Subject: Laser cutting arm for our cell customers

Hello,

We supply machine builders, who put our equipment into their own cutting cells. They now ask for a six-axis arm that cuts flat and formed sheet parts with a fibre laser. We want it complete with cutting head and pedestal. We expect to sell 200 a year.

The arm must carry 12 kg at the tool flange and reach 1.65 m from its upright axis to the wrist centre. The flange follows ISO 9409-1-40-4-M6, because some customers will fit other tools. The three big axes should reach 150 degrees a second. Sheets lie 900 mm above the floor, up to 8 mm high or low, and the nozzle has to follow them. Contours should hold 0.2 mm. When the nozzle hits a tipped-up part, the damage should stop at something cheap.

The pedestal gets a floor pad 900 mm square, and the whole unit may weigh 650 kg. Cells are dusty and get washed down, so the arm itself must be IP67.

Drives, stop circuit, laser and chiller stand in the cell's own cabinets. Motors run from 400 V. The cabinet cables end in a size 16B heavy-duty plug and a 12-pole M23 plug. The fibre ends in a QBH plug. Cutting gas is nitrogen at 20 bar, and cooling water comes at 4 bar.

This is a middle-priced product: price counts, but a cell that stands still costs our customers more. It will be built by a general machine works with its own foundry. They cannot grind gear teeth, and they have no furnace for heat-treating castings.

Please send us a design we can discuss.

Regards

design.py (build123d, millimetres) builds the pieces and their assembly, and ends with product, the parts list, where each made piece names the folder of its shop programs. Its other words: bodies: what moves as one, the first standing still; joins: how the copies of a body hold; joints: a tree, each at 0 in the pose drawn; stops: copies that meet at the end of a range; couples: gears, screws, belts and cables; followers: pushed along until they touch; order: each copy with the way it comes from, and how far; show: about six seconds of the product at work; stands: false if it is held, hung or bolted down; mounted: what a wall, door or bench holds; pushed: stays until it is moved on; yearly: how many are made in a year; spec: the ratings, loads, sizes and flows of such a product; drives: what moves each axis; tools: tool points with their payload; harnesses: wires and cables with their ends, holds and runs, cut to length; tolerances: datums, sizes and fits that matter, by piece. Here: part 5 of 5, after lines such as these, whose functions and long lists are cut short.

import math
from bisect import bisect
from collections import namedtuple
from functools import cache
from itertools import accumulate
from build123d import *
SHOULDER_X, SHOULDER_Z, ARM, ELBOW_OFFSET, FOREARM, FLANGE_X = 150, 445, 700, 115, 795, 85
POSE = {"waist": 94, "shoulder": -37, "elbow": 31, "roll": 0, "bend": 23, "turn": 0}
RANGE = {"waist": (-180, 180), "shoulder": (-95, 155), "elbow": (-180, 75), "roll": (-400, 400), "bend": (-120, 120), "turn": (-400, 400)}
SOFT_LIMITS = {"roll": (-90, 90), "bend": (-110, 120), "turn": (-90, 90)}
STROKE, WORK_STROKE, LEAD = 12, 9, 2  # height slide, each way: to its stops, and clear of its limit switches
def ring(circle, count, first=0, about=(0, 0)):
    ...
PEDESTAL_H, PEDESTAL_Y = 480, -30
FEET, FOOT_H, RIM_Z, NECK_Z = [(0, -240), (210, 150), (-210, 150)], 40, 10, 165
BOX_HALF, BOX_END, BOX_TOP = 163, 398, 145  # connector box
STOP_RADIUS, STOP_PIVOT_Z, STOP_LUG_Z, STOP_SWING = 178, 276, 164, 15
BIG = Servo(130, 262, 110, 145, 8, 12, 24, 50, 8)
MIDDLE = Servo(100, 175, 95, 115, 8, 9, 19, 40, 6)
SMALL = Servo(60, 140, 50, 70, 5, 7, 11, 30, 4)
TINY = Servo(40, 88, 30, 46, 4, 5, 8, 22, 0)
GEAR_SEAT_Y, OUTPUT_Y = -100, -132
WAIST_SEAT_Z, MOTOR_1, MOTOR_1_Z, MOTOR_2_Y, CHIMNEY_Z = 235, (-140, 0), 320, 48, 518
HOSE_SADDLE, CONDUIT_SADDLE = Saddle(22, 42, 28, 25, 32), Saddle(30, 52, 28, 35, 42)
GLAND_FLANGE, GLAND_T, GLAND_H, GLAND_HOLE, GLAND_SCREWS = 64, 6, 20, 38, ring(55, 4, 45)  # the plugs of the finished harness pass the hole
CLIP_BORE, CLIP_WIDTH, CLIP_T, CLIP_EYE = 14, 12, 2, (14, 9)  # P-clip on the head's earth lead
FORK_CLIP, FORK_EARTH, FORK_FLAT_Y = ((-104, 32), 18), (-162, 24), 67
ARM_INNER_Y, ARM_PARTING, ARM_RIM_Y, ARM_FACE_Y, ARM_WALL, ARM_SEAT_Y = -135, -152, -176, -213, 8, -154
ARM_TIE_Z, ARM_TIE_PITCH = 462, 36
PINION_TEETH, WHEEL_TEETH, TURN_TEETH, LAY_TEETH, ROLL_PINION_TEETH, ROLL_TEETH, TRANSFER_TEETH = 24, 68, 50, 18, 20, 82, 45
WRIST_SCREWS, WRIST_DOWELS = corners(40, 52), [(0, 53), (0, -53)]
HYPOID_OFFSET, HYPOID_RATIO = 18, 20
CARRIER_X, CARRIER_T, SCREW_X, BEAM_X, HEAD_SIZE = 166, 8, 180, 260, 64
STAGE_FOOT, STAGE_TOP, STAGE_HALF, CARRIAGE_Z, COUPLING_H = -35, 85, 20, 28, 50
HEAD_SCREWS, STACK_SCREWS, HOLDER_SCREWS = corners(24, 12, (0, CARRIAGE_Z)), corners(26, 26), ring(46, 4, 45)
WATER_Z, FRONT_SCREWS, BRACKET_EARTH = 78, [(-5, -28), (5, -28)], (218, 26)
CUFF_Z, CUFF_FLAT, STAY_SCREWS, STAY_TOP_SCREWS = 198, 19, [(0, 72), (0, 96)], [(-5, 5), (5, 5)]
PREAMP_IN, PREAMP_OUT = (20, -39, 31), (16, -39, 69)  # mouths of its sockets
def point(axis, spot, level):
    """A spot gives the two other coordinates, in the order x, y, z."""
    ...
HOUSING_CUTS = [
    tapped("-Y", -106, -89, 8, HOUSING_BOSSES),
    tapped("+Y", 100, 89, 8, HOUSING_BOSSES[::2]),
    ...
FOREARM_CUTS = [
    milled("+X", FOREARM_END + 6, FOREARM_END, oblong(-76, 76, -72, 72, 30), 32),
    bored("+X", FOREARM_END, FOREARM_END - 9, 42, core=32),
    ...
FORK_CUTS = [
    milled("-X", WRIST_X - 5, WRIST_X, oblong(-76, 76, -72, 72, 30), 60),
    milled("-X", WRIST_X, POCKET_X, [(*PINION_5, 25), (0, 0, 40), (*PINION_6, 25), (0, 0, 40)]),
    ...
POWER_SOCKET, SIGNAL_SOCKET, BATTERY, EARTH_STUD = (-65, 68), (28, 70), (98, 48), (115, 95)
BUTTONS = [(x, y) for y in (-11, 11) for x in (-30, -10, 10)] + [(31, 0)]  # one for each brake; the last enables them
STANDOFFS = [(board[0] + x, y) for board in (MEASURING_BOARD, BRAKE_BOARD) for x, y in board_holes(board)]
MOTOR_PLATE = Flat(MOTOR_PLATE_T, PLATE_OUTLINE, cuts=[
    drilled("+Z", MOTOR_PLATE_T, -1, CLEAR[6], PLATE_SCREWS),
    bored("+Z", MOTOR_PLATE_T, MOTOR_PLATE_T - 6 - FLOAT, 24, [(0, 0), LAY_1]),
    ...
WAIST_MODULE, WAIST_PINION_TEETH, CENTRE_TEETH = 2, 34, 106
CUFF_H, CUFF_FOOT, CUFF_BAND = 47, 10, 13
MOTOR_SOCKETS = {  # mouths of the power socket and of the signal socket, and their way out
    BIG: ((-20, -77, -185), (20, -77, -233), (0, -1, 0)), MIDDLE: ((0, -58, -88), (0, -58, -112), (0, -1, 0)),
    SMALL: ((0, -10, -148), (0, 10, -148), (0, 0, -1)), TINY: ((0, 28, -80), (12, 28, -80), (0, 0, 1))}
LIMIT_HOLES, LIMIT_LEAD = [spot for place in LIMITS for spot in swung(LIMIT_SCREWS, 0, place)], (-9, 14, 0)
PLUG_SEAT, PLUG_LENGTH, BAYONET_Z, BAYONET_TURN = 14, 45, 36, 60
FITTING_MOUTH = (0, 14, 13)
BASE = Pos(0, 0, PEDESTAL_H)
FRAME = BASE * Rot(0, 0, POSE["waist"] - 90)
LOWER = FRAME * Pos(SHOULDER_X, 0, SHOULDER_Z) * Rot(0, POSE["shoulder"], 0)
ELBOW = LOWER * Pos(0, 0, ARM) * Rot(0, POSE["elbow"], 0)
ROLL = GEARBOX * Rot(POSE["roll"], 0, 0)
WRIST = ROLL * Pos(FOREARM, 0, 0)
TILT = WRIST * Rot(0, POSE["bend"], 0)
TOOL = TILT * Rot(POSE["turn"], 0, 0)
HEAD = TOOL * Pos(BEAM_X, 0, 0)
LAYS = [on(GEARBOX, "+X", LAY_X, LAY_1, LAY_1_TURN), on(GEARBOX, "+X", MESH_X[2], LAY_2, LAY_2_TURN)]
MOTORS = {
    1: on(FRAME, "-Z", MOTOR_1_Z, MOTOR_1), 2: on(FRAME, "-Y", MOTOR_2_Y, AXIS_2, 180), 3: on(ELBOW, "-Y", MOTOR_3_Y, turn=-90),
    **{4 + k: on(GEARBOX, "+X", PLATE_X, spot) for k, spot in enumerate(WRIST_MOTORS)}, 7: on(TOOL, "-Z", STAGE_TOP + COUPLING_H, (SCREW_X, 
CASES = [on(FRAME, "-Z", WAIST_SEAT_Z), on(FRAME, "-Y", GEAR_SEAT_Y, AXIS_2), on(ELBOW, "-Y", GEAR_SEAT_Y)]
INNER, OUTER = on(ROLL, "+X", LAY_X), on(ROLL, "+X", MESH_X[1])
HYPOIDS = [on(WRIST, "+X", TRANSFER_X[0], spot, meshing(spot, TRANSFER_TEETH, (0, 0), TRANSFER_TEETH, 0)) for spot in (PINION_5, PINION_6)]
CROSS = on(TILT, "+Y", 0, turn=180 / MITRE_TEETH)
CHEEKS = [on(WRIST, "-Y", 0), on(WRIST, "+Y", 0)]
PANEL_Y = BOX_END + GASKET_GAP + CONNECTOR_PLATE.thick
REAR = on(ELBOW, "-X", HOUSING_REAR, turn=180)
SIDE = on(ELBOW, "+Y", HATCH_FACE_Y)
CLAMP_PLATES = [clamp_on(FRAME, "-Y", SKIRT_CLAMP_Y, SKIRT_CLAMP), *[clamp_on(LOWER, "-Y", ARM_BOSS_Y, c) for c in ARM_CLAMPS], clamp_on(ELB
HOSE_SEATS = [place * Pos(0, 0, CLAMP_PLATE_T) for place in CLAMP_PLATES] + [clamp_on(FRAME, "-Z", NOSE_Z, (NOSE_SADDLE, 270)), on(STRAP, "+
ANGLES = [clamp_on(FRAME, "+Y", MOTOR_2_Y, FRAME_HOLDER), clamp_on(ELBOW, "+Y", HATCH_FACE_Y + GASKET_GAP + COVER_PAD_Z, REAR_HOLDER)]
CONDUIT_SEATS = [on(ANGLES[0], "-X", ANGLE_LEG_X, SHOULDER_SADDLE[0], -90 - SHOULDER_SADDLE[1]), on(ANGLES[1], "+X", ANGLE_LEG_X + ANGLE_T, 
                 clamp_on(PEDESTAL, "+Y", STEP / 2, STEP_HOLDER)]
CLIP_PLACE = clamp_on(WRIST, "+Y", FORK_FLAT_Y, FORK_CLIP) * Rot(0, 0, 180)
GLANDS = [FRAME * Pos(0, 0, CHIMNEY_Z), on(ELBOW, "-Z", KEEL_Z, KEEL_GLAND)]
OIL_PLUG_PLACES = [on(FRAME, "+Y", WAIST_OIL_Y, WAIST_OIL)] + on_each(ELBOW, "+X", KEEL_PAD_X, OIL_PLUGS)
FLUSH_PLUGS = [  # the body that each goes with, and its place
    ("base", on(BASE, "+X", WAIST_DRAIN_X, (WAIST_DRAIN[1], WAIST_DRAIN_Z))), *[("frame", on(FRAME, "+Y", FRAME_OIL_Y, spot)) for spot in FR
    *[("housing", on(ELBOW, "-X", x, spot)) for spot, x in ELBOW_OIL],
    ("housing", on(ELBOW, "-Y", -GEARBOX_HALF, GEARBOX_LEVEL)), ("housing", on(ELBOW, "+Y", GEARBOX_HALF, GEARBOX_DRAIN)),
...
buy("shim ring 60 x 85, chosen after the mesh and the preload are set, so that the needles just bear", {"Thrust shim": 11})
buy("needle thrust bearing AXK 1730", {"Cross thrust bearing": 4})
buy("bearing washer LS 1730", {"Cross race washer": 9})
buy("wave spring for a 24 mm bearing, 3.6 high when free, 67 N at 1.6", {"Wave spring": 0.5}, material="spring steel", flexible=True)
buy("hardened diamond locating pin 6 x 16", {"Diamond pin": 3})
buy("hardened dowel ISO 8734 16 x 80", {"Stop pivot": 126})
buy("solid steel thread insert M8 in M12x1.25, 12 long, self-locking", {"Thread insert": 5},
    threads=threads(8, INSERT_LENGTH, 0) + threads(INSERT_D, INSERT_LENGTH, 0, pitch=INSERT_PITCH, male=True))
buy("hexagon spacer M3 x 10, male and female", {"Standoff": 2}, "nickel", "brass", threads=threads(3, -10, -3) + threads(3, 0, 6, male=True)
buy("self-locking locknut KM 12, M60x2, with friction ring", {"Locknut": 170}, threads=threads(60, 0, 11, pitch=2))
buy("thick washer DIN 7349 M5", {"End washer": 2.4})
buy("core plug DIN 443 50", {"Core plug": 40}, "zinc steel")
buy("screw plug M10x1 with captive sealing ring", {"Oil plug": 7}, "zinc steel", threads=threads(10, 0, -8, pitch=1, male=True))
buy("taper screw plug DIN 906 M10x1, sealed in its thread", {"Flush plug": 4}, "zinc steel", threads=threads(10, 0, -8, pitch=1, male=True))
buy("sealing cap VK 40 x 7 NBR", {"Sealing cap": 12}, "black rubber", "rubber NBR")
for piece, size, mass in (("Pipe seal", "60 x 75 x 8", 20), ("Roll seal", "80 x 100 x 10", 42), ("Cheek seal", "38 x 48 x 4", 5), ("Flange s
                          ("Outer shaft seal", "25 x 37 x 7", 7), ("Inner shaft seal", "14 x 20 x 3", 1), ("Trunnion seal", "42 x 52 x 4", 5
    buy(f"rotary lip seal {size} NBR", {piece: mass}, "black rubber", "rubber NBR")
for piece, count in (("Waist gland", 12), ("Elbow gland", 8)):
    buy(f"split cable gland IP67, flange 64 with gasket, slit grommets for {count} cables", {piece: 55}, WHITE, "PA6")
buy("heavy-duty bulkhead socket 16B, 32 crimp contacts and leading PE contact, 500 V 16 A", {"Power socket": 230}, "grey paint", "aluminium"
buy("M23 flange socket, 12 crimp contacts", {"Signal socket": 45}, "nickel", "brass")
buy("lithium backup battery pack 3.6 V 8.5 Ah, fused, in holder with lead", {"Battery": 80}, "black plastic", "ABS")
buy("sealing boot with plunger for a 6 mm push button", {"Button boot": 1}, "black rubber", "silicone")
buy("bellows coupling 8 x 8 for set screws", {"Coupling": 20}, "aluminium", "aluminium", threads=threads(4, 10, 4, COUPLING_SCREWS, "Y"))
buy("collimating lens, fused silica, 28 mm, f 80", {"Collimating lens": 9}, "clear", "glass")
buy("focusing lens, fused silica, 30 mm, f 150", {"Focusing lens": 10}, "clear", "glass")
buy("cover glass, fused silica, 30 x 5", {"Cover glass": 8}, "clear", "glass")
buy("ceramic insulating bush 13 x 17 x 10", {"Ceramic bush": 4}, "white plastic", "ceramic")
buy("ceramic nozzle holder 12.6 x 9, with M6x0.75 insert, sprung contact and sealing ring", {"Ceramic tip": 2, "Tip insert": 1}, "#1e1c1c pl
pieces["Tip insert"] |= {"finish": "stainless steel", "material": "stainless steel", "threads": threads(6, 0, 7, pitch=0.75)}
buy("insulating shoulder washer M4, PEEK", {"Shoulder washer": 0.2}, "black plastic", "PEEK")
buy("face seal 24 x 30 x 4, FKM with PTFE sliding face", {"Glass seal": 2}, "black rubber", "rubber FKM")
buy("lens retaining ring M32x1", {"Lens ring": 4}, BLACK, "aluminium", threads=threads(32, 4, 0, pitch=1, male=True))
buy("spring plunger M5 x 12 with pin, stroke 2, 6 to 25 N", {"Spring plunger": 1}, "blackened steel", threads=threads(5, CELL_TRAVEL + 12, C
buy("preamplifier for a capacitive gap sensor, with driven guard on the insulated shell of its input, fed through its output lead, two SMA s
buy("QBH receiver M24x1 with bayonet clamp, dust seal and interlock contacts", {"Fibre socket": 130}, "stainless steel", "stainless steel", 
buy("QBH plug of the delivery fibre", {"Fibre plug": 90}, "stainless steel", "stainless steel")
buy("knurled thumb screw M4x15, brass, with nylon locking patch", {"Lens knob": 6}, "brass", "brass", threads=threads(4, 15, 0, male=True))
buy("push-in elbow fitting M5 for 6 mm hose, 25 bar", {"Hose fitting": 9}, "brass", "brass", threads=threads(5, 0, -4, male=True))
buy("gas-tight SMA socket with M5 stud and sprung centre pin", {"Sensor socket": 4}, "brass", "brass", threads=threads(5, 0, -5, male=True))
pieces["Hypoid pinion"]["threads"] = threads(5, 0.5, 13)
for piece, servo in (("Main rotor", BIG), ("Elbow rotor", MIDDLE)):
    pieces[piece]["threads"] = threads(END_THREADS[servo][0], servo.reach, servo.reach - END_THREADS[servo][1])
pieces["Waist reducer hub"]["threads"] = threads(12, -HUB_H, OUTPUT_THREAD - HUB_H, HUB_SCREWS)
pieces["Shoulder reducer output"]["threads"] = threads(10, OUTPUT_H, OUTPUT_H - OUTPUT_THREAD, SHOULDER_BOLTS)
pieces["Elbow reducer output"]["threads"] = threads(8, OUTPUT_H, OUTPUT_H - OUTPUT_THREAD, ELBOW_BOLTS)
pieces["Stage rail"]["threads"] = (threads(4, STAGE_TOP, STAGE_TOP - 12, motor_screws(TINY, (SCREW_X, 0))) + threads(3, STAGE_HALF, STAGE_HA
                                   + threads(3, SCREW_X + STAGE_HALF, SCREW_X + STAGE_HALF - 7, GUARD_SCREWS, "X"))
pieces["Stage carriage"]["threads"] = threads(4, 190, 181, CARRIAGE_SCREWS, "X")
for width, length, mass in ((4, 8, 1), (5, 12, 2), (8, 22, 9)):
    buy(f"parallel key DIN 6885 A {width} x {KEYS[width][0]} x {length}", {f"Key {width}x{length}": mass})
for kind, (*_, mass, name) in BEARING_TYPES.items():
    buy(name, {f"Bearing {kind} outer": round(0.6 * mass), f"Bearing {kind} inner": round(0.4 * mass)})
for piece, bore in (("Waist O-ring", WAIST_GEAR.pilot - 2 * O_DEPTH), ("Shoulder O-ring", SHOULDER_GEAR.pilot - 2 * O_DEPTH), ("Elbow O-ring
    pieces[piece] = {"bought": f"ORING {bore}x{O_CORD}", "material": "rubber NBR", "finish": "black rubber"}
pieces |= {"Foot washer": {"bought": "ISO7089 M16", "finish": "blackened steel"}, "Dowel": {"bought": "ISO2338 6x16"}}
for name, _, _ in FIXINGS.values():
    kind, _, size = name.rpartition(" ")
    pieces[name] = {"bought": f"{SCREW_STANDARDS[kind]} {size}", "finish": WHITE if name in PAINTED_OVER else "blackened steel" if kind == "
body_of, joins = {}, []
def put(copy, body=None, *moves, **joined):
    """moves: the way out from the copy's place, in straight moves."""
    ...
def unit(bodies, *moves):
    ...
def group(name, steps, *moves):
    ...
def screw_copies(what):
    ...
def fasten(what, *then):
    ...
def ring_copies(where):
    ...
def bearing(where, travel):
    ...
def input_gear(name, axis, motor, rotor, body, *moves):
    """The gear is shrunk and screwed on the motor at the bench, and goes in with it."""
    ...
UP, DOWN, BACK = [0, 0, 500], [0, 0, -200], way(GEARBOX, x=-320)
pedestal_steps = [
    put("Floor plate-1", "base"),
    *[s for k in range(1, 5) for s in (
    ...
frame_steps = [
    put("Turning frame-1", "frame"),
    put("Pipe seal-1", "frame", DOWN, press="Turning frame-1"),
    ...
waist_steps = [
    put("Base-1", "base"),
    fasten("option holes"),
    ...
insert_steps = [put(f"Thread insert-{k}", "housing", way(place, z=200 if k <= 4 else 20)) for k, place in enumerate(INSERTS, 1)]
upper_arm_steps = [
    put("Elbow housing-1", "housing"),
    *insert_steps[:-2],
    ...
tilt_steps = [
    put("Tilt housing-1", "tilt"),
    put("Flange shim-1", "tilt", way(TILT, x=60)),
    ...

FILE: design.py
wrist_steps = [
    put("Wrist fork-1", "forearm"),
    put("Cheek seal-1", "forearm", way(WRIST, y=-50), press="Wrist fork-1"),
    *group("tilt housing", tilt_steps, way(WRIST, x=140)),
    put("Tilt hub-1", "tilt", way(TILT, y=-80)),
    put("Trunnion seal-1", "forearm", way(WRIST, y=50), press="Wrist fork-1"),
    *[put(f"Pinion shim-{k}", "forearm", way(WRIST, x=-130)) for k in (1, 2)],
    *[s for k in (1, 2) for s in group(f"pinion {k}", [
        put(f"Hypoid pinion-{k}", f"pinion {k + 4}"),
        bearing(f"pinion {k} front", -120),
        put(f"Pinion sleeve-{k}", f"pinion {k + 4}", way(WRIST, x=-120)),
        put(f"Pinion spacer-{k}", "forearm", way(WRIST, x=-120)),
        bearing(f"pinion {k} rear", -60)], way(WRIST, x=-160))],
    put("Keeper-1", "forearm", way(WRIST, x=-60)),
    fasten("keeper"),
    *[put(f"Gear collar-{k}", f"pinion {k + 4}", way(WRIST, x=-60)) for k in (1, 2)],
    put("Gear spacer-1", "pinion 5", way(WRIST, x=-60)),
    *[s for k in (1, 2) for s in (
        put(f"Key 4x8-{k + 3}", f"pinion {k + 4}", way(HYPOIDS[k - 1], x=4), way(WRIST, x=-50), press=f"Hypoid pinion-{k}"),
        put(f"Transfer gear-{k}", f"pinion {k + 4}", way(WRIST, x=-60), press=f"Hypoid pinion-{k}"))],
    put("Gear spacer-2", "pinion 6", way(WRIST, x=-60)),
    *[s for k in (1, 2) for s in (put(f"End washer-{k}", f"pinion {k + 4}", way(WRIST, x=-30)), fasten(f"end of pinion {k + 4}"))],
    put("Wheel shim-1", "tilt", way(TILT, y=-50)), put("Hypoid wheel-1", "tilt", way(TILT, y=-50)), fasten("bend wheel"),
    bearing("bend", 40),
    *group("cross shaft", [
        put("Cross shaft-1", "cross shaft"),
        put("Wheel shim-2", "cross shaft", way(TILT, y=50)), put("Hypoid wheel-2", "cross shaft", way(TILT, y=50)), fasten("turn wheel"),
        bearing("cross outer", 40),
        *[put(name, body, way(CROSS, z=-50)) for name, body in (("Cross race washer-2", "cross shaft"), ("Cross thrust bearing-1", "tilt"), ("Cross race washer-1", "tilt"))],
        *group("trunnion", [put("Tilt trunnion-1", "tilt", press="Tilt housing-1"), bearing("trunnion", 20), bearing("cross inner", -20)], way(CROSS, z=-70)),
        put("Mitre shim-1", "cross shaft", way(CROSS, z=-70)),
        put("Key 4x8-6", "cross shaft", way(CROSS, x=30), press="Cross shaft-1"),
        put("Mitre gear-1", "cross shaft", way(CROSS, z=-70), press="Cross shaft-1"),
        put("End washer-4", "cross shaft", way(CROSS, z=-20)), fasten("end of cross shaft")], way(TILT, y=120)),
    *[s for k in (1, 2) for s in (
        put(f"Thrust bearing-{k}", "forearm", way(CHEEKS[k - 1], z=40)),
        put(f"Thrust washer-{k}", "forearm", way(CHEEKS[k - 1], z=40)),
        put(f"Thrust shim-{k}", "forearm", way(CHEEKS[k - 1], z=40)),
        put(f"Shim-{k}", "forearm", way(CHEEKS[k - 1], z=40)),
        put(f"Wrist cover-{k}", "forearm", way(CHEEKS[k - 1], z=40)),
        fasten(f"wrist cover {k}"))],
]
head_steps = [
    put("Head body-1", "head"),
    *[put(name, "head", way(HEAD, z=-40)) for name in ("Insulator O-ring-1", "Guard insulator-1", "Holder O-ring-1", "Nozzle holder-1")],
    unit({f"Shoulder washer-{k + 1}": "head" for k in range(len(HOLDER_SCREWS))}, way(HEAD, z=-20)), fasten("nozzle holder"),
    *group("sensor cone", [
        put("Sensor cone-1", "head"),
        put("Ceramic bush-1", "head", way(HEAD, z=20), glue="Sensor cone-1"),
        put("Electrode-1", "head", way(HEAD, z=90), glue="Ceramic bush-1")], way(HEAD, z=-30)),
    unit({"Ceramic tip-1": "head", "Tip insert-1": "head"}, way(HEAD, z=-20)),
    *[put(name, "head", way(HEAD, z=-20)) for name in ("Tip nut-1", "Nozzle-1")],
    *group("drawer", [put("Glass drawer-1", "head"), put("Cover glass-1", "head", way(HEAD, z=-30)), put("Glass seal-1", "head", way(HEAD, z=-30), press="Glass drawer-1")], way(HEAD, x=60)),
    *group("lens cell", [put("Lens cell-1", "head"), *[put(name, "head", way(HEAD, z=30)) for name in ("Focusing lens-1", "Lens O-ring-2", "Lens ring-1")]], way(HEAD, z=80)),
    put("Lens spacer-1", "head", way(HEAD, z=50)),
    *[put(f"Spring plunger-{k}", "head", way(place, z=20)) for k, place in enumerate(PLUNGERS, 1)], fasten("centring"),
    *[put(pin, "head", way(HEAD, z=30), press="Head body-1") for pin in ("Dowel-3", "Diamond pin-3")],
    put("Collimator block-1", "head", way(HEAD, z=30)),
    fasten("collimator"), fasten("water plug"), fasten("head front"),
    *[put(name, "head", way(HEAD, z=50)) for name in ("Collimating lens-1", "Lens O-ring-1", "Collimator tube-1", "Lock ring-1", "Fibre socket-1")],
    put("Fibre plug-1", "head", way(HEAD, z=50), clamp="Fibre socket-1") | {"turn": {"at": at(HEAD), "axis": way(HEAD, z=1), "angle": -BAYONET_TURN}},
    put("Preamplifier-1", "head", way(HEAD, y=-30)), fasten("preamplifier"),
    *[put(f"Lens knob-{k}", "head", way(HEAD, y=-30)) for k in (1, 2)],
    *[put(f"Hose fitting-{k + 1}", "head", way(place, z=20)) for k, place in enumerate(FITTINGS)],
    put("Sensor socket-1", "head", way(SENSOR, z=30)),
    put("Conduit stay-1", "head", way(HEAD, y=40)), fasten("stay"),
    put("Conduit cuff-1", "head", way(HEAD, z=50)), fasten("stay top", way(HEAD, y=20)), fasten("cuff"),
]
# The arm is built and wired on a stand, with its base open from below, and is then lifted onto the pedestal
arm_steps = [
    *waist_steps,
    *group("motor 1", [unit({"Main motor-1": "frame", "Main rotor-1": "rotor 1"}), put("Waist pinion-1", "rotor 1", DOWN, press="Main rotor-1"), fasten("waist pinion")], UP), fasten("motor 1"),
    *group("shoulder reducer", [unit({"Shoulder reducer case-1": "frame", "Shoulder reducer output-1": "lower arm"}), put("Shoulder O-ring-1", "frame", way(CASES[1], z=-80))], way(FRAME, y=-200)),
    fasten("shoulder case"),
    *input_gear("Shoulder", 2, "Main motor-2", "Main rotor-2", "frame", way(FRAME, y=200)),
    *group("lower arm", [put("Lower arm-1", "lower arm"), put("Shoulder damper-1", "lower arm", way(LOWER, y=40), glue="Lower arm-1")], way(LOWER, y=-150)),
    fasten("shoulder"),
    *group("upper arm", upper_arm_steps, way(ELBOW, y=100)), fasten("elbow"),
    *group("wrist", wrist_steps, way(WRIST, x=80)),
    *[put(f"Wrist washer-{k}", "forearm", way(WRIST, z=z)) for k, (_, z) in enumerate(WRIST_SCREWS, 1)],
    fasten("wrist top", way(WRIST, z=60)), fasten("wrist bottom", way(WRIST, z=-60)),
    *[put(f"Flush plug-{k}", body, way(place, z=20)) for k, (body, place) in enumerate(FLUSH_PLUGS[1:], 2)],
    *[put(f"Oil plug-{k + 1}", "housing" if k else "frame", way(place, z=20)) for k, place in enumerate(OIL_PLUG_PLACES)],
    *[s for k, place in enumerate(CLAMP_PLATES) for s in (put(f"Clamp plate-{k + 1}", CLAMP_BODIES[k], way(place, z=40)), fasten(f"clamp plate {k + 1}"))],
    *[s for k, place in enumerate(HOSE_SEATS) for s in (put(f"Hose clamp-{k + 1}", CLAMP_BODIES[k], way(place, z=40)), fasten(f"hose clamp {k + 1}"))],
    *[s for copy, body, place in zip(("Waist gland-1", "Elbow gland-1"), ("frame", "housing"), GLANDS) for s in (put(copy, body, way(place, z=60)), fasten(f"{body} gland", way(place, z=GLAND_H), way(FRAME, y=400)))],
    put("Connector gasket-1", "base", [0, 60, 0]),
    *group("connector plate", [
        put("Connector plate-1", "base"),
        put("Power socket-1", "base", [0, 40, 0]), fasten("power socket"),
        put("Signal socket-1", "base", [0, 40, 0]), fasten("signal socket"),
        put("Battery-1", "base", [0, -40, 0]), fasten("battery"), fasten("earth")], [0, 60, 0]),
    fasten("connector plate"),
    put("Board gasket-1", "base", [0, 0, 60]),
    *group("boards", [
        put("Board cover-1", "base"),
        unit({f"Standoff-{k + 1}": "base" for k in range(len(STANDOFFS))}, DOWN),
        unit({f"Button boot-{k + 1}": "base" for k in range(len(BUTTONS))}, UP),
        unit({"Measuring board-1": "base", "Brake board-1": "base"}, DOWN), fasten("boards")], [0, 0, 60]),
    fasten("board cover"),
    put("Bottom gasket-1", "base", DOWN), put("Bottom cover-1", "base", DOWN), fasten("bottom cover"),
    put("Rear gasket-1", "housing", way(REAR, z=40)), put("Rear cover-1", "housing", way(REAR, z=40)), fasten("rear cover"),
    put("Motor gasket-1", "housing", way(SIDE, z=40)), put("Motor cover-1", "housing", way(SIDE, z=40)), fasten("motor cover"), *insert_steps[-2:],
]
order = [
    put("Sole plate-1", "base"),
    *group("pedestal", pedestal_steps, UP), fasten("floor plate"),
    put("Front panel-1", "base", [0, -100, 0]), fasten("front panel"),
    unit({"Guide sleeve-1": "base", "Guide sleeve-2": "base"}, UP),
    *group("arm", arm_steps, UP),
    unit({f"Foot washer-{k}": "base" for k in (1, 2, 3)}, [0, 0, 120]),
    *[put(copy, "base", [0, 0, 90], [x, y, 0]) for copy, (x, y) in zip(screw_copies("feet"), FEET)],
    put("Adapter-1", "flange", way(TOOL, x=30)), fasten("adapter"),
    put("Dowel-5", "flange", way(TOOL, x=30), press="Adapter-1"),
    put("Carrier-1", "flange", way(TOOL, x=30)), fasten("carrier"),
    unit({"Stage rail-1": "flange", "Stage carriage-1": "head", "Stage screw-1": "rotor 7"}, way(TOOL, x=30)), fasten("stage"),
    put("Coupling-1", "rotor 7", way(TOOL, z=30)),
    put("Coupling housing-1", "flange", way(TOOL, z=60)),
    unit({"Height motor-1": "flange", "Height rotor-1": "rotor 7"}, way(TOOL, z=40)), fasten("motor 7"), fasten("coupling", way(TOOL, y=20)),
    put("Slide guard-1", "flange", way(TOOL, x=70)), fasten("guard"),
    *[put(f"Limit switch-{k}", "flange", way(TOOL, y=20)) for k in (1, 2)], fasten("limit switches"),
    put("Head bracket-1", "head", way(TOOL, x=40)), fasten("head bracket"), fasten("bracket earth"),
    *group("head", head_steps, way(TOOL, x=40)), fasten("head"),
    *[s for k, body in enumerate(("frame", "housing")) for s in (put(f"Conduit angle-{k + 1}", body, way(ANGLES[k], z=60)), fasten(f"{body} angle"))],
    *[s for k, body in enumerate(("frame", "housing", "base")) for s in (put(f"Conduit clamp-{k + 1}", body, way(CONDUIT_SEATS[k], z=32)), fasten(f"conduit clamp {k + 1}", *[way(CONDUIT_SEATS[0], y=300)] * (k == 0)))],
    put("Cable clip-1", "forearm", way(CLIP_PLACE, z=20)), fasten("clip"), fasten("fork earth"),
]
# Inner rings are tight on their shafts. These outer rings slide in their seats, up to a spring, shoulder or shim; the others are pressed in
FLOATING = [ring_copies(where)[0] for where in ("outer rear", "outer front", "inner rear", "inner front", "lay 1 rear", "lay 1 front", "cross inner", "trunnion", "bend", "cross outer")]
for where, seat in BEARINGS.items():
    for copy, mate in zip(ring_copies(where), (seat.housing, seat.shaft)):
        body_of[copy] = body_of[mate]
        if copy not in FLOATING:
            joins.append([copy, mate, "press"])


def hinge(name, parent, child, place, axis="z"):
    joint = {"name": name, "type": "hinge", "on": parent, "moves": child, "at": at(place), "axis": way(place, **{axis: 1})}
    return joint | ({"range": [end - POSE[name] for end in RANGE[name]]} if name in RANGE else {})


def geared(follows, drive, ratio, follower, driver, **more):
    return {"follows": follows, "drive": drive, "ratio": ratio, "between": [follower, driver], **more}

# The ranges are the arm's own; the drives carry the soft limits for this head
joints = [
    hinge("waist", "base", "frame", FRAME * Pos(0, 0, WAIST_SEAT_Z)),
    hinge("shoulder", "frame", "lower arm", LOWER * Pos(0, GEAR_SEAT_Y, 0), "y"),
    hinge("elbow", "lower arm", "housing", ELBOW * Pos(0, GEAR_SEAT_Y, 0), "y"),
    hinge("roll", "housing", "forearm", ROLL * Pos(220, 0, 0), "x"),
    hinge("bend", "forearm", "tilt", WRIST, "y"),
    hinge("turn", "tilt", "flange", TILT * Pos(40, 0, 0), "x"),
    {"name": "height", "type": "slide", "on": "flange", "moves": "head", "at": at(TOOL, SCREW_X, 0, CARRIAGE_Z), "axis": way(TOOL, z=1), "range": [-STROKE, STROKE]},
    hinge("stop pin", "frame", "stop pin", FRAME * Pos(STOP_RADIUS, 0, STOP_PIVOT_Z), "x") | {"range": [-STOP_SWING, STOP_SWING], "holds_by": "load"},
    hinge("centre gear", "frame", "centre gear", FRAME * Pos(0, 0, WAIST_SEAT_Z)),
    *[hinge(f"rotor {k}", parent, f"rotor {k}", MOTORS[k]) for k, parent in enumerate(("frame", "frame", "housing", "housing", "housing", "housing", "flange"), 1)],
    *[hinge(f"layshaft {k + 1}", "housing", f"layshaft {k + 1}", place) for k, place in enumerate(LAYS)],
    hinge("outer shaft", "forearm", "outer shaft", OUTER),
    hinge("inner shaft", "forearm", "inner shaft", INNER),
    *[hinge(f"pinion {k + 5}", "forearm", f"pinion {k + 5}", place) for k, place in enumerate(HYPOIDS)],
    hinge("cross shaft", "tilt", "cross shaft", CROSS),
]
# The wrist's shafts run through the joints before them, so rotor 5 also turns with roll, and rotor 6 with roll and bend;
# each couple names only the axis that it drives, and each drive only one other joint
couples = [
    geared("centre gear", "waist", 36.75, "Waist reducer input-1", "Waist reducer hub-1", unit=True),
    geared("rotor 1", "centre gear", CENTRE_TEETH / WAIST_PINION_TEETH, "Waist pinion-1", "Centre gear-1"),
    geared("rotor 2", "shoulder", -153, "Shoulder reducer input-1", "Shoulder reducer output-1", unit=True),
    geared("rotor 3", "elbow", 126, "Elbow reducer input-1", "Elbow reducer output-1", unit=True),
    geared("layshaft 2", "roll", -ROLL_TEETH / ROLL_PINION_TEETH, "Second layshaft-1", "Roll wheel-1"),
    geared("layshaft 1", "layshaft 2", -WHEEL_TEETH / LAY_TEETH, "First layshaft-1", "Second layshaft-1"),
    geared("rotor 4", "layshaft 1", -WHEEL_TEETH / PINION_TEETH, "Short pinion-1", "Lay wheel-1"),
    geared("pinion 5", "bend", HYPOID_RATIO, "Hypoid pinion-1", "Hypoid wheel-1", unit=True),
    geared("outer shaft", "pinion 5", -1, "Transfer wheel-1", "Transfer gear-1"),
    geared("rotor 5", "outer shaft", -WHEEL_TEETH / PINION_TEETH, "Long pinion-1", "Bend wheel-1"),
    geared("cross shaft", "turn", -1, "Mitre gear-1", "Mitre gear-2"),
    geared("pinion 6", "cross shaft", -HYPOID_RATIO, "Hypoid pinion-2", "Hypoid wheel-2", unit=True),
    geared("inner shaft", "pinion 6", -1, "Transfer gear-3", "Transfer gear-2"),
    geared("rotor 6", "inner shaft", -TURN_TEETH / PINION_TEETH, "Short pinion-2", "Turn wheel-1"),
    geared("rotor 7", "height", 360 / LEAD, "Stage screw-1", "Stage carriage-1", unit=True),
]
# No rating is above what the motor gives through its gearing, or what the reducer or the last teeth bear.
drives = [
    {"joint": "waist", "by": ["Main motor-1", "Main rotor-1"], "rated": 730, "peak": 2200, "speed": 175, "brake": True},
    {"joint": "shoulder", "by": ["Main motor-2", "Main rotor-2"], "rated": 975, "peak": 2690, "speed": 175, "brake": True},
    {"joint": "elbow", "by": ["Elbow motor-1", "Elbow rotor-1"], "rated": 410, "peak": 1020, "speed": 175, "brake": True},
    {"joint": "roll", "by": ["Wrist motor-1", "Wrist rotor-1"], "rated": 60, "peak": 150, "speed": 360, "brake": True},
    {"joint": "bend", "by": ["Wrist motor-2", "Wrist rotor-2"], "rated": 35, "peak": 65, "speed": 360, "brake": True, "with": "roll"},
    {"joint": "turn", "by": ["Wrist motor-3", "Wrist rotor-3"], "rated": 12, "peak": 20, "speed": 500, "brake": True, "with": "bend"},
    {"joint": "height", "by": ["Height motor-1", "Height rotor-1"], "rated": 300, "peak": 600, "speed": 100, "brake": True},
]
for drive in drives:
    if drive["joint"] in SOFT_LIMITS:
        drive["soft_limits"] = [end - POSE[drive["joint"]] for end in SOFT_LIMITS[drive["joint"]]]

# Supply rails, all from the cabinet, whose two stop channels open the drive contactors and drop the release line:
#   motors 1 to 6: a 400 V drive each, 5.5, 5.5, 3.4, 1.5, 1.5 and 1.5 A; power cable, power socket, arm harness
#   brakes 1 to 6: 24 V, 3.1 A in all, from the release line, or from a brake's button together with the enable button; same way, each through a fuse of its own
#     on the brake board; before every start the cabinet tests both stages of the buttons' circuit over the check line
#   resolvers 1 to 6: excited with 3 V and read by the measuring board; screened cables and plugs of their own in the arm harness
#   measuring board: 24 V, 0.1 A, and RS-485; signal cable, signal socket, link; 3.6 V from the battery while the supply is off
#   height motor with its own drive: 48 V, 2.6 A, from the 400-to-48 V unit that comes with the arm, CAN and a safe-torque-off line; process conduit
#   limit switches of the height slide: 24 V, 0.02 A each; process conduit
#   gap sensor: short coaxial lead to the preamplifier on the head, and from that to the cutting controller; process conduit
#   fibre interlock: its loop runs in the fibre's armour, and the receiver closes it when the plug is locked
MOTOR_AMPS, BRAKE_AMPS = (5.5, 5.5, 3.4, 1.5, 1.5, 1.5), (0.8, 0.8, 0.6, 0.3, 0.3, 0.3)


def led(frame, *points):
    return [at(frame, *p) for p in points]


def clamped(copy, seat, saddle):
    return {"by": copy, "at": at(seat, z=saddle.bore / 2), "along": way(seat, y=1)}


def breakout(frame, place, along):
    return {"at": at(frame, *place), "along": way(frame, *along)}


def motor_ends(axis, copy, servo, plugs, **more):
    """The power plug, and the plug of resolver or bus."""
    *mouths, out = MOTOR_SOCKETS[servo]
    return {f"{name} {axis}": {"on": copy, "by": plug, "at": at(MOTORS[axis], *mouth), "out": way(MOTORS[axis], *out), "keyed": f"coding pin {axis}", **more}
            for name, plug, mouth in zip(("motor", "signal"), plugs, mouths)}


def motor_cores(axis):
    """Three phases, earth and both brake leads: net, source, pin, colour, size, amps. Earth is on pin 3, the leading contact of a six-pole power plug."""
    amps, brake = MOTOR_AMPS[axis - 1], BRAKE_AMPS[axis - 1]
    phases = (("U", 1, "black"), ("V", 2, "brown"), ("W", 6, "grey"), ("PE", 3, "green-yellow"))
    return [*[(f"{net}{axis}", f"power.{4 * axis - 3 + k}", pin, colour, 1 if amps > 4 else 0.5, amps * (k < 3)) for k, (net, pin, colour) in enumerate(phases)],
            (f"BRAKE{axis}", f"brakes.{axis}", 4, "red", 0.25, brake), ("GND", f"brakes.{axis + 6}", 5, "blue", 0.25, brake)]


def motor_wires(axis):
    """The cable's bare cores, inside base and frame."""
    return [[net, source, f"jackets.{6 * (axis - 1) + pin}", f"{size} mm2 {colour} flex 600 V", amps] for net, source, pin, colour, size, amps in motor_cores(axis)]


def motor_cable(axis):
    """Sheathed from inside the frame to the motor; the screen is joined to the earth core at both ends."""
    cores = motor_cores(axis)
    size = cores[0][4]
    return {"kind": f"4x{size}+2x0.25 screened robot cable 600 V", "d": {1: 8.5, 0.5: 7.5}[size], "from": "jackets", "to": f"motor {axis}",
            "cores": [[net, str(6 * (axis - 1) + pin), str(pin), f"{colour} {mm2} mm2", amps] for net, _, pin, colour, mm2, amps in cores]}


def resolver_cable(axis):
    """Three twisted pairs and the screen's drain wire. Two axes share a plug at the board, with their screens in its middle column."""
    second = (axis - 1) % 2
    pairs = (("EXC", "white", "brown"), (f"SIN{axis}", "green", "yellow"), (f"COS{axis}", "grey", "pink"))
    cores = [[f"{net}_{'PN'[row]}", str(1 + 4 * second + k + 7 * row), str(1 + 2 * k + row), colours[row], 0.03] for k, (net, *colours) in enumerate(pairs) for row in (0, 1)]
    return {"kind": "3x2x0.14 screened robot cable", "d": 4.6, "from": RESOLVER_PLUGS[(axis - 1) // 2], "to": f"signal {axis}", "cores": [*cores, ["GND", str(4 + 7 * second), "7", "black", 0]]}


RESOLVER_PLUGS = ("resolvers 1-2", "resolvers 3-4", "resolvers 5-6")
ROUND_PLUGS, INSIDE_PLUGS = ("M23 6", "M17 8"), ("Mini-Fit 2x3", "Micro-Fit 2x4")  # the power plugs are rated 630 V and 600 V
POWER_PINS = {str(k + 1): at(BASE, POWER_SOCKET[0] + 7.5 * (k // 4 - 3.5), PANEL_Y - 12, POWER_SOCKET[1] + 7 * (k % 4 - 1.5)) for k in range(30)}
POWER_PINS["PE"] = at(BASE, POWER_SOCKET[0] + 36, PANEL_Y - 12, POWER_SOCKET[1])  # the earth contact at the insert's end makes first and breaks last
LINK_CORES = [[net, str(pin), str(pin), colour, 0.1] for pin, (net, colour) in enumerate((("+24V", "brown"), ("GND", "white"), ("LINK_A", "green"), ("LINK_B", "yellow")), 1)]

# The harness goes in finished and tested: its tails are fed in through the open holes of frame and elbow housing, and the split glands are closed round it.
# It comes out the same way with the robot standing, once the connector plate is off and the power contacts are unlatched
arm_harness = {
    "name": "Arm", "after": "Clamp plate-4",
    "ends": {
        "power": {"on": "Power socket-1", "by": "ferrule", "at": at(BASE, POWER_SOCKET[0], PANEL_Y - 12, POWER_SOCKET[1]), "out": [0, -1, 0], "pins": POWER_PINS, "fitted_in_place": True},
        "jackets": {"by": "strip", "body": "frame", "at": at(GLANDS[0], z=-20), "along": way(FRAME, z=1)},
        "earth": {"on": screw_copies("earth")[0], "by": "ring M5", "at": at(BASE, EARTH_STUD[0], BOX_END + 1, EARTH_STUD[1]), "out": [-1, 0, 0], "row": [0, -1, 0]},
        "brake supply": {"board": "Brake board-1", "ref": "J1"},
        "brakes": {"board": "Brake board-1", "ref": "J2", "keyed": "red housing, tied short"},
        **{name: {"board": "Measuring board-1", "ref": f"J{k}", "keyed": "numbered, tied short"} for k, name in enumerate(RESOLVER_PLUGS, 3)},
        **motor_ends(1, "Main motor-1", BIG, ROUND_PLUGS, exit=way(FRAME, x=1)),
        **motor_ends(2, "Main motor-2", BIG, ROUND_PLUGS, exit=way(FRAME, y=-1)),
        **motor_ends(3, "Elbow motor-1", MIDDLE, INSIDE_PLUGS, row=way(ELBOW, y=1)),
        **{name: end for k in (4, 5, 6) for name, end in motor_ends(k, f"Wrist motor-{k - 3}", SMALL, INSIDE_PLUGS, row=way(ELBOW, y=1)).items()}},
    "holds": {
        "box": breakout(BASE, (0, 165, 50), (0, -1, 0)),
        **{name: {"by": copy, "at": at(place, z=GLAND_H / 2), "along": way(place, z=1)}
           for name, copy, place in zip(("frame gland", "elbow gland"), ("Waist gland-1", "Elbow gland-1"), GLANDS)},
        "frame": breakout(FRAME, (10, 62, 612), (0, 1, 0)),
        **{name: clamped(f"Hose clamp-{k + 1}", HOSE_SEATS[k], HOSE_SADDLE) for k, name in enumerate(("skirt", "arm foot", "arm head", "keel", "nose", "strap"))},
        "arm tie": {"tie": "Lower arm-1", "at": at(LOWER, 0, ARM_FACE_Y - HOSE_SADDLE.bore / 2, ARM_TIE_Z), "along": way(LOWER, z=1)},
        "housing": breakout(ELBOW, (20, 68, 68), (-1, 0, 0))},
    "runs": [
        *[{"via": [end, length, "box"], "cover": "ties"} for end, length in (("power", 290), ("brakes", 250), *zip(RESOLVER_PLUGS, (215, 200, 195)))],
        {"via": ["power", 205, *led(BASE, (-20, 330, 60), (30, 285, 80)), "brake supply"], "cover": "ties"},
        ["power", 195, *led(BASE, (-20, 365, 100), (60, 385, 100)), "earth"],
        {"via": ["box", 200, *led(BASE, (0, 70, 28)), "strap"], "cover": "braid"},
        ["strap", 455, "jackets", 30, "frame gland"],  # loose wires that twist with the waist
        {"via": ["frame gland", 112, "frame"], "cover": "ties"},
        *[["frame", length, end] for end, length in (("motor 1", 220), ("signal 1", 160), ("motor 2", 255), ("signal 2", 270))],
        {"via": ["frame", 540, *led(FRAME, (5, 120, 560), (-45, 115, 420), (-125, 150, 290), (-160, 115, 248)), "nose", 335,
                 *led(FRAME, (-160, -40, 243), (-92, -127, 240), (-27, -158, 236)), "skirt"], "cover": "white sleeve"},
        {"via": ["skirt", 430, *led(FRAME, (62, -178, 310), (112, -218, 336), (150, -240, 372), (162, -245, 428), (130, -240, 497)), "arm foot"], "cover": "sleeve"},
        {"via": ["arm foot", 335, *led(LOWER, (0, -224, 205), (-4, -200, 245), (-14, -188, 290), (-4, -200, 345), (0, -223, 395)), "arm tie", 107, "arm head"], "cover": "sleeve"},
        {"via": ["arm head", 470, *led(ELBOW, (95, -235, -32), (133, -215, 35), (177, -180, 73), (212, -135, 78), (205, -90, 42)), "keel"], "cover": "sleeve"},
        {"via": ["keel", 210, *led(ELBOW, (192, 0, -80), (165, 25, -118)), "elbow gland"], "cover": "white sleeve"},
        {"via": ["elbow gland", 205, *led(ELBOW, (110, 55, 15)), "housing"], "cover": "ties"},
        *[{"via": ["housing", length, *led(ELBOW, (-60, 60, 70), (-85, y, 35)), end], "cover": "ties"} for end, length, y in (("motor 3", 210, 35), ("signal 3", 205, 56))],
        *[{"via": ["housing", length, *led(ELBOW, (-80, 76, z)), end], "cover": "ties"} for end, length, z in (
            ("motor 4", 275, 78), ("signal 4", 290, 78), ("motor 5", 240, 62), ("signal 5", 240, 78), ("motor 6", 270, 135), ("signal 6", 215, 78))]],
    "wires": [
        *[wire for axis in range(1, 7) for wire in motor_wires(axis)],
        *[[net, f"power.{pin + 24}", f"brake supply.{pin}", f"0.75 mm2 {colour}", 0.01 if net == "CHECK" else sum(BRAKE_AMPS)]
          for pin, (net, colour) in enumerate((("+24V", "red"), ("RELEASE", "orange"), ("GND", "blue"), ("GND", "blue"), ("CHECK", "violet")), 1)],
        ["PE", "power.PE", "earth.1", "2.5 mm2 green-yellow"]],
    "cables": [cable(axis) for cable in (motor_cable, resolver_cable) for axis in range(1, 7)],
}
link_harness = {
    "name": "Link", "after": "@connector plate",
    "ends": {"socket": {"on": "Signal socket-1", "by": "solder", "at": at(BASE, SIGNAL_SOCKET[0], PANEL_Y - 10, SIGNAL_SOCKET[1]), "out": [0, -1, 0], "row": [1, 0, 0], "pitch": 3},
             "board": {"board": "Measuring board-1", "ref": "J1", "keyed": "black housing, tied short"}},
    "runs": [["socket", 135, "board"]],
    "cables": [{"kind": "4x0.25 screened cable", "d": 4.6, "from": "socket", "to": "board", "cores": LINK_CORES}],
}
battery_harness = {
    "name": "Battery lead", "after": "@connector plate",
    "ends": {"cell": {"on": "Battery-1", "by": "lead", "at": at(BASE, BATTERY[0], BOX_END - 30, BATTERY[1]), "out": [0, -1, 0], "row": [1, 0, 0], "pitch": 2.5},
             "board": {"board": "Measuring board-1", "ref": "J2"}},
    "runs": [{"via": ["cell", 180, "board"], "cover": "twisted"}],
    "wires": [["BAT", "cell.1", "board.1", "AWG24 red", 0.02], ["GND", "cell.2", "board.2", "AWG24 black", 0.02]],
}
# From the elbow housing to the cuff the conduit is free for 2.3 m: it bows out to the far side, sags beside the forearm, and spreads the wrist's twist over that length.
# The height drive's cables cross from the cuff to the motor; their inline plugs beside the coupling housing are left out
HOSES = ("water in", "water out", "gas")
SWITCH_CORES = (("+24V", "brown"), ("0V", "blue"))
process_harness = {
    "name": "Process conduit", "after": "Conduit angle-2",
    "ends": {
        "cell": {"by": "open", "at": [-70, 430, 30], "out": [-0.9, 0.2, 0.4]},
        "fibre": {"on": "Fibre socket-1", "drawn": "Fibre plug-1", "by": "mould", "at": at(HEAD, z=SOCKET_Z + PLUG_SEAT + PLUG_LENGTH), "out": way(HEAD, z=1)},
        **{name: {"on": f"Hose fitting-{k + 1}", "by": "fitting", "at": at(FITTINGS[k], *FITTING_MOUTH), "out": way(FITTINGS[k], y=1)} for k, name in enumerate(HOSES)},
        "sensor": {"on": "Preamplifier-1", "by": "SMA", "at": at(HEAD, *PREAMP_OUT), "out": way(HEAD, z=1)},
        **{f"limit {k}": {"on": f"Limit switch-{k}", "by": "lead", "at": at(place, *LIMIT_LEAD), "out": way(place, y=1)} for k, place in enumerate(LIMIT_PLACES, 1)},
        **motor_ends(7, "Height motor-1", TINY, ("M8 3", "M8 4"))},  # the power plug is rated 60 V 4 A
    "holds": {
        **{name: clamped(f"Conduit clamp-{k + 1}", CONDUIT_SEATS[k], CONDUIT_SADDLE) for k, name in enumerate(("shoulder", "elbow"))},
        "cuff": {"by": "Conduit cuff-1", "at": at(HEAD, z=CUFF_Z + CUFF_H - 9), "along": way(HEAD, z=1)},
        "slide": {"tie": "Height motor-1", "at": at(TOOL, SCREW_X + 17, -TINY.size / 2 - 5, 150), "along": way(TOOL, z=1)},
        "neck": {"tie": "Adapter-1", "at": at(TOOL, 120, -16, 7), "along": way(TOOL, 0.7, -0.1, 0.7)}},
    "runs": [
        {"via": ["cell", 1950, [-300, 620, 160], [-140, 880, 230], [170, 720, 270], [260, 420, 430], [200, 200, 660], "shoulder", 1230,
                 *led(FRAME, (-5, 230, 435), (-88, 420, 572), (-168, 510, 708), (-220, 480, 825)), "elbow", 2300,
                 *led(ELBOW, (60, 300, 170), (110, 410, 315), (230, 555, 360), (385, 670, 345), (565, 735, 330), (755, 735, 345), (925, 660, 390), (1065, 540, 460),
                      (1160, 375, 510), (1205, 185, 510), (1195, 45, 400)), "cuff"], "cover": "conduit 23"},
        ["cuff", 24, "fibre"],
        {"via": ["cuff", 165, *led(HEAD, (-7, 22, 222), (-18, 44, 198), (-18, 45, 150)), "water in"], "cover": "sleeve"},
        {"via": ["cuff", 160, *led(HEAD, (8, 22, 222), (18, 44, 195), (18, 45, 150)), "water out"], "cover": "sleeve"},
        {"via": ["cuff", 320, *led(HEAD, (1, 22, 220), (5, 60, 200), (8, 66, 150), (0, 50, 70), (0, 42, 10)), "gas"], "cover": "sleeve"},
        ["cuff", 172, *led(HEAD, (3, -22, 218), (25, -36, 195), (26, -39, 160)), "sensor"],
        {"via": ["cuff", 162, *led(HEAD, (-2, -24, 222), (-30, -42, 220), (-58, -36, 198)), "slide"], "cover": "sleeve"},
        ["slide", 115, *led(TOOL, (196, -28, 120), (180, -32, 112), (168, -30, 135)), "motor 7"],
        ["slide", 140, *led(TOOL, (198, -30, 112), (190, -60, 108), (188, -48, 140)), "signal 7"],
        {"via": ["slide", 178, *led(TOOL, (188, -28, 110), (148, -28, 55)), "neck"], "cover": "sleeve"},
        ["neck", 150, *led(TOOL, (115, -16, -40), (132, 5, -62)), "limit 1"],
        ["neck", 170, *led(TOOL, (118, -12, 45), (120, 5, 90), (150, 20, 102)), "limit 2"]],
    "cables": [
        {"kind": "armoured delivery fibre", "d": 7, "from": "cell", "to": "fibre"},
        *[{"kind": "PA hose 6x4" if name == "gas" else "PU hose 6x4", "d": 6, "from": "cell", "to": name} for name in HOSES],
        {"kind": "coax RG316", "d": 2.6, "from": "cell", "to": "sensor"},
        *[{"kind": kind, "d": d, "from": "cell", "to": end, "cores": [[net, str(first + pin), str(pin), colour, amps] for pin, (net, colour) in enumerate(cores, 1)]} for kind, d, end, first, amps, cores in (
            ("2x0.5 robot cable", 4.8, "motor 7", 0, 2.6, (("+48V", "brown"), ("0V", "blue"))),
            ("2x2x0.14 screened robot cable", 4.2, "signal 7", 2, 0.05, (("CAN_H", "yellow"), ("CAN_L", "green"), ("STO", "white"), ("STO_0V", "grey"))),
            *[("3x0.14 robot cable", 3, f"limit {k}", 3 + 3 * k, 0.02, (*SWITCH_CORES, (f"LIMIT{k}", "black"))) for k in (1, 2)])]],
}
# The earth lead bonds the head to the arm past the wrist's bearings, which the gap sensor needs; it runs back under the wrist, and its slack lies on the far side
earth_harness = {
    "name": "Earth lead",
    "ends": {"head": {"on": screw_copies("bracket earth")[0], "by": "ring M5", "at": at(TOOL, BRACKET_EARTH[0], -HEAD_SIZE / 2, BRACKET_EARTH[1]), "out": way(TOOL, -0.8, 0, -0.6), "row": way(TOOL, y=-1)},
             "fork": {"on": screw_copies("fork earth")[0], "by": "ring M5", "at": at(WRIST, FORK_EARTH[0], FORK_FLAT_Y, FORK_EARTH[1]), "out": way(WRIST, x=1), "row": way(WRIST, y=1)}},
    "holds": {"neck": {"tie": "Adapter-1", "at": at(TOOL, 116, 0, -21.5), "along": way(TOOL, 0.5, -0.85, 0.15)},
              "clip": {"by": "Cable clip-1", "at": at(CLIP_PLACE, CLIP_EYE[0], 0, CLIP_EYE[1]), "along": way(CLIP_PLACE, y=1)}},
    "runs": [{"via": ["head", 125, *led(TOOL, (150, -34, -12)), "neck"], "cover": "sleeve"},
             {"via": ["neck", 700, *led(WRIST, (64, 86, -73), (65, 190, -65), (46, 250, 10), (-14, 195, 60), (-45, 110, 55)), "clip"], "cover": "conduit 10"},
             {"via": ["clip", 53, "fork"], "cover": "sleeve"}],
    "wires": [["PE", "head.1", "fork.1", "4 mm2 green-yellow flex"]],
}
sensor_harness = {
    "name": "Sensor lead", "after": "@head",
    "ends": {"cone": {"on": "Sensor socket-1", "by": "SMA", "at": at(SENSOR, z=10), "out": way(SENSOR, z=1), "exit": way(HEAD, z=1)},
             "preamplifier": {"on": "Preamplifier-1", "by": "SMA", "at": at(HEAD, *PREAMP_IN), "out": way(HEAD, z=-1)}},
    "runs": [["cone", 65, "preamplifier"]],
    "cables": [{"kind": "coax RG316", "d": 2.6, "from": "cone", "to": "preamplifier"}],
}
floor_harness = {
    "name": "Floor cables", "after": "Conduit angle-2",
    "ends": {
        "power": {"on": "Power socket-1", "by": "heavy-duty", "at": at(BASE, POWER_SOCKET[0], PANEL_Y + 26, POWER_SOCKET[1]), "out": [0, 1, 0], "row": [1, 0, 0], "exit": [0, 0, -1], "amps": 16},
        "signal": {"on": "Signal socket-1", "by": "M23 12", "at": at(BASE, SIGNAL_SOCKET[0], PANEL_Y + 18, SIGNAL_SOCKET[1]), "out": [0, 1, 0], "exit": [0, 0, -1]},
        "cabinet": {"by": "open", "at": [-1200, 440, 18], "out": [1, -0.1, 0.15]}},
    "holds": {"step": clamped("Conduit clamp-3", CONDUIT_SEATS[2], CONDUIT_SADDLE)},
    "runs": [["power", 530, [-80, 450, 330], [-160, 350, 160], "step"], ["signal", 600, [10, 440, 330], [-130, 350, 150], "step"],
             {"via": ["step", 950, [-480, 330, 165], [-750, 370, 100], "cabinet"], "cover": "sleeve"}],
    "cables": [{"kind": "30x1 screened motor cable 600 V", "d": 22, "from": "power", "to": "cabinet"},
               {"kind": "4x0.25 screened cable", "d": 7, "from": "signal", "to": "cabinet", "cores": LINK_CORES}],
}
harnesses = [arm_harness, link_harness, battery_harness, process_harness, earth_harness, sensor_harness, floor_harness]


def cutting_at(x, y):
    """The joints that hold the head upright and square to the cell, with its nozzle over that spot of the work."""
    aside = math.atan2(y, x - BEAM_X)
    out, up = math.hypot(x - BEAM_X, y) - SHOULDER_X, WORK_Z - TIP_Z - PEDESTAL_H - SHOULDER_Z
    span, reach = math.hypot(out, up), math.hypot(FOREARM, ELBOW_OFFSET)
    shoulder = math.atan2(out, up) - math.acos((ARM**2 + span**2 - reach**2) / (2 * ARM * span))
    dip = math.atan2(ARM * math.cos(shoulder) - up, out - ARM * math.sin(shoulder)) + math.atan2(ELBOW_OFFSET, FOREARM)
    angles = {
        "waist": aside + math.pi / 2, "shoulder": shoulder, "elbow": dip - shoulder,
        "roll": math.atan2(math.sin(aside), math.sin(dip) * math.cos(aside)),
        "bend": -math.acos(math.cos(dip) * math.cos(aside)),
        "turn": -math.atan2(math.cos(dip) * math.sin(aside), math.sin(dip))}
    return {name: round(math.degrees(angle) - POSE[name], 1) for name, angle in angles.items()}


WORK_Z, DISC = 900, ring(560, 12, 180, (1300, 0))
show = [
    {"move": cutting_at(*DISC[0]) | {"height": WORK_STROKE}, "seconds": 1.3},
    {"move": {"height": -WORK_STROKE}, "seconds": 0.4},
    *[{"move": cutting_at(*spot), "seconds": 0.3, "steady": True} for spot in DISC[1:] + DISC[:1]],
    {"move": {"height": 0}, "seconds": 0.3},
    {"move": dict.fromkeys(POSE, 0), "seconds": 1.3},
]
# The holes of each pair of pins are reamed in one set-up, and their places measured
tolerances = {name: {"features": [{"at": list(point(cut.side, spot, (cut.start + cut.end) / 2)), "size": "H7", "position": 0.03} for cut in cuts if cut.kind == "reamed" and cut.d == 6 for spot in cut.spots]}
              for name, cuts in (("Elbow housing", HOUSING_CUTS), ("Motor plate", MOTOR_PLATE.cuts), ("Forearm", FOREARM_CUTS), ("Wrist fork", FORK_CUTS))}
MOUTHS = [at(place * Pos(0, -2, 0), *FITTING_MOUTH) for place in FITTINGS]

product = {
    "name": "Six-axis laser cutting robot",
    "yearly": 200,
    "pieces": pieces,
    "bodies": {body: [copy for copy in body_of if body_of[copy] == body] for body in dict.fromkeys(body_of.values())},
    "joins": joins,
    "joints": joints,
    "couples": couples,
    # The lug of the base swings the stop pin aside near the ends of the waist's turn; its weight, not a push, brings it back
    "followers": [{"joint": "stop pin", "between": ["Stop pin-1", "Base-1"], "pushed": True}],
    "stops": [{"joint": "height", "at": end, "between": ["Stage carriage-1", "Stage rail-1"]} for end in (-STROKE, STROKE)],
    "drives": drives,
    "tolerances": tolerances,
    "tools": [{"on": "Tool flange-1", "at": at(TOOL, FLANGE_X), "payload_kg": 12}],
    "harnesses": harnesses,
    "order": order,
    "show": show,
    "stands": False,
    "mounted": ["Sole plate-1"],
    # The arm weighs 272 kg; pedestal and head are estimated at 290 and 4 kg.
    "spec": {
        "grams": 566000, "volts": 400, "ip": 67,  # of the arm; the head's slide is only guarded
        "mates": [["Tool flange-1", "PCD 40"]],
        "loads": [{"on": "Tool flange-1", "newtons": 120, "way": [0, 0, -1], "at": at(TOOL, FLANGE_X)}, {"in": "Nozzle holder-1", "bar": 20}],
        "flows": [
            {"of": "water", "bar": 4, "in": MOUTHS[0], "out": MOUTHS[1], "bore": 2.5},
            {"of": "nitrogen", "bar": 20, "in": MOUTHS[2], "out": at(HEAD, z=TIP_Z + 1), "bore": 1}]},
}
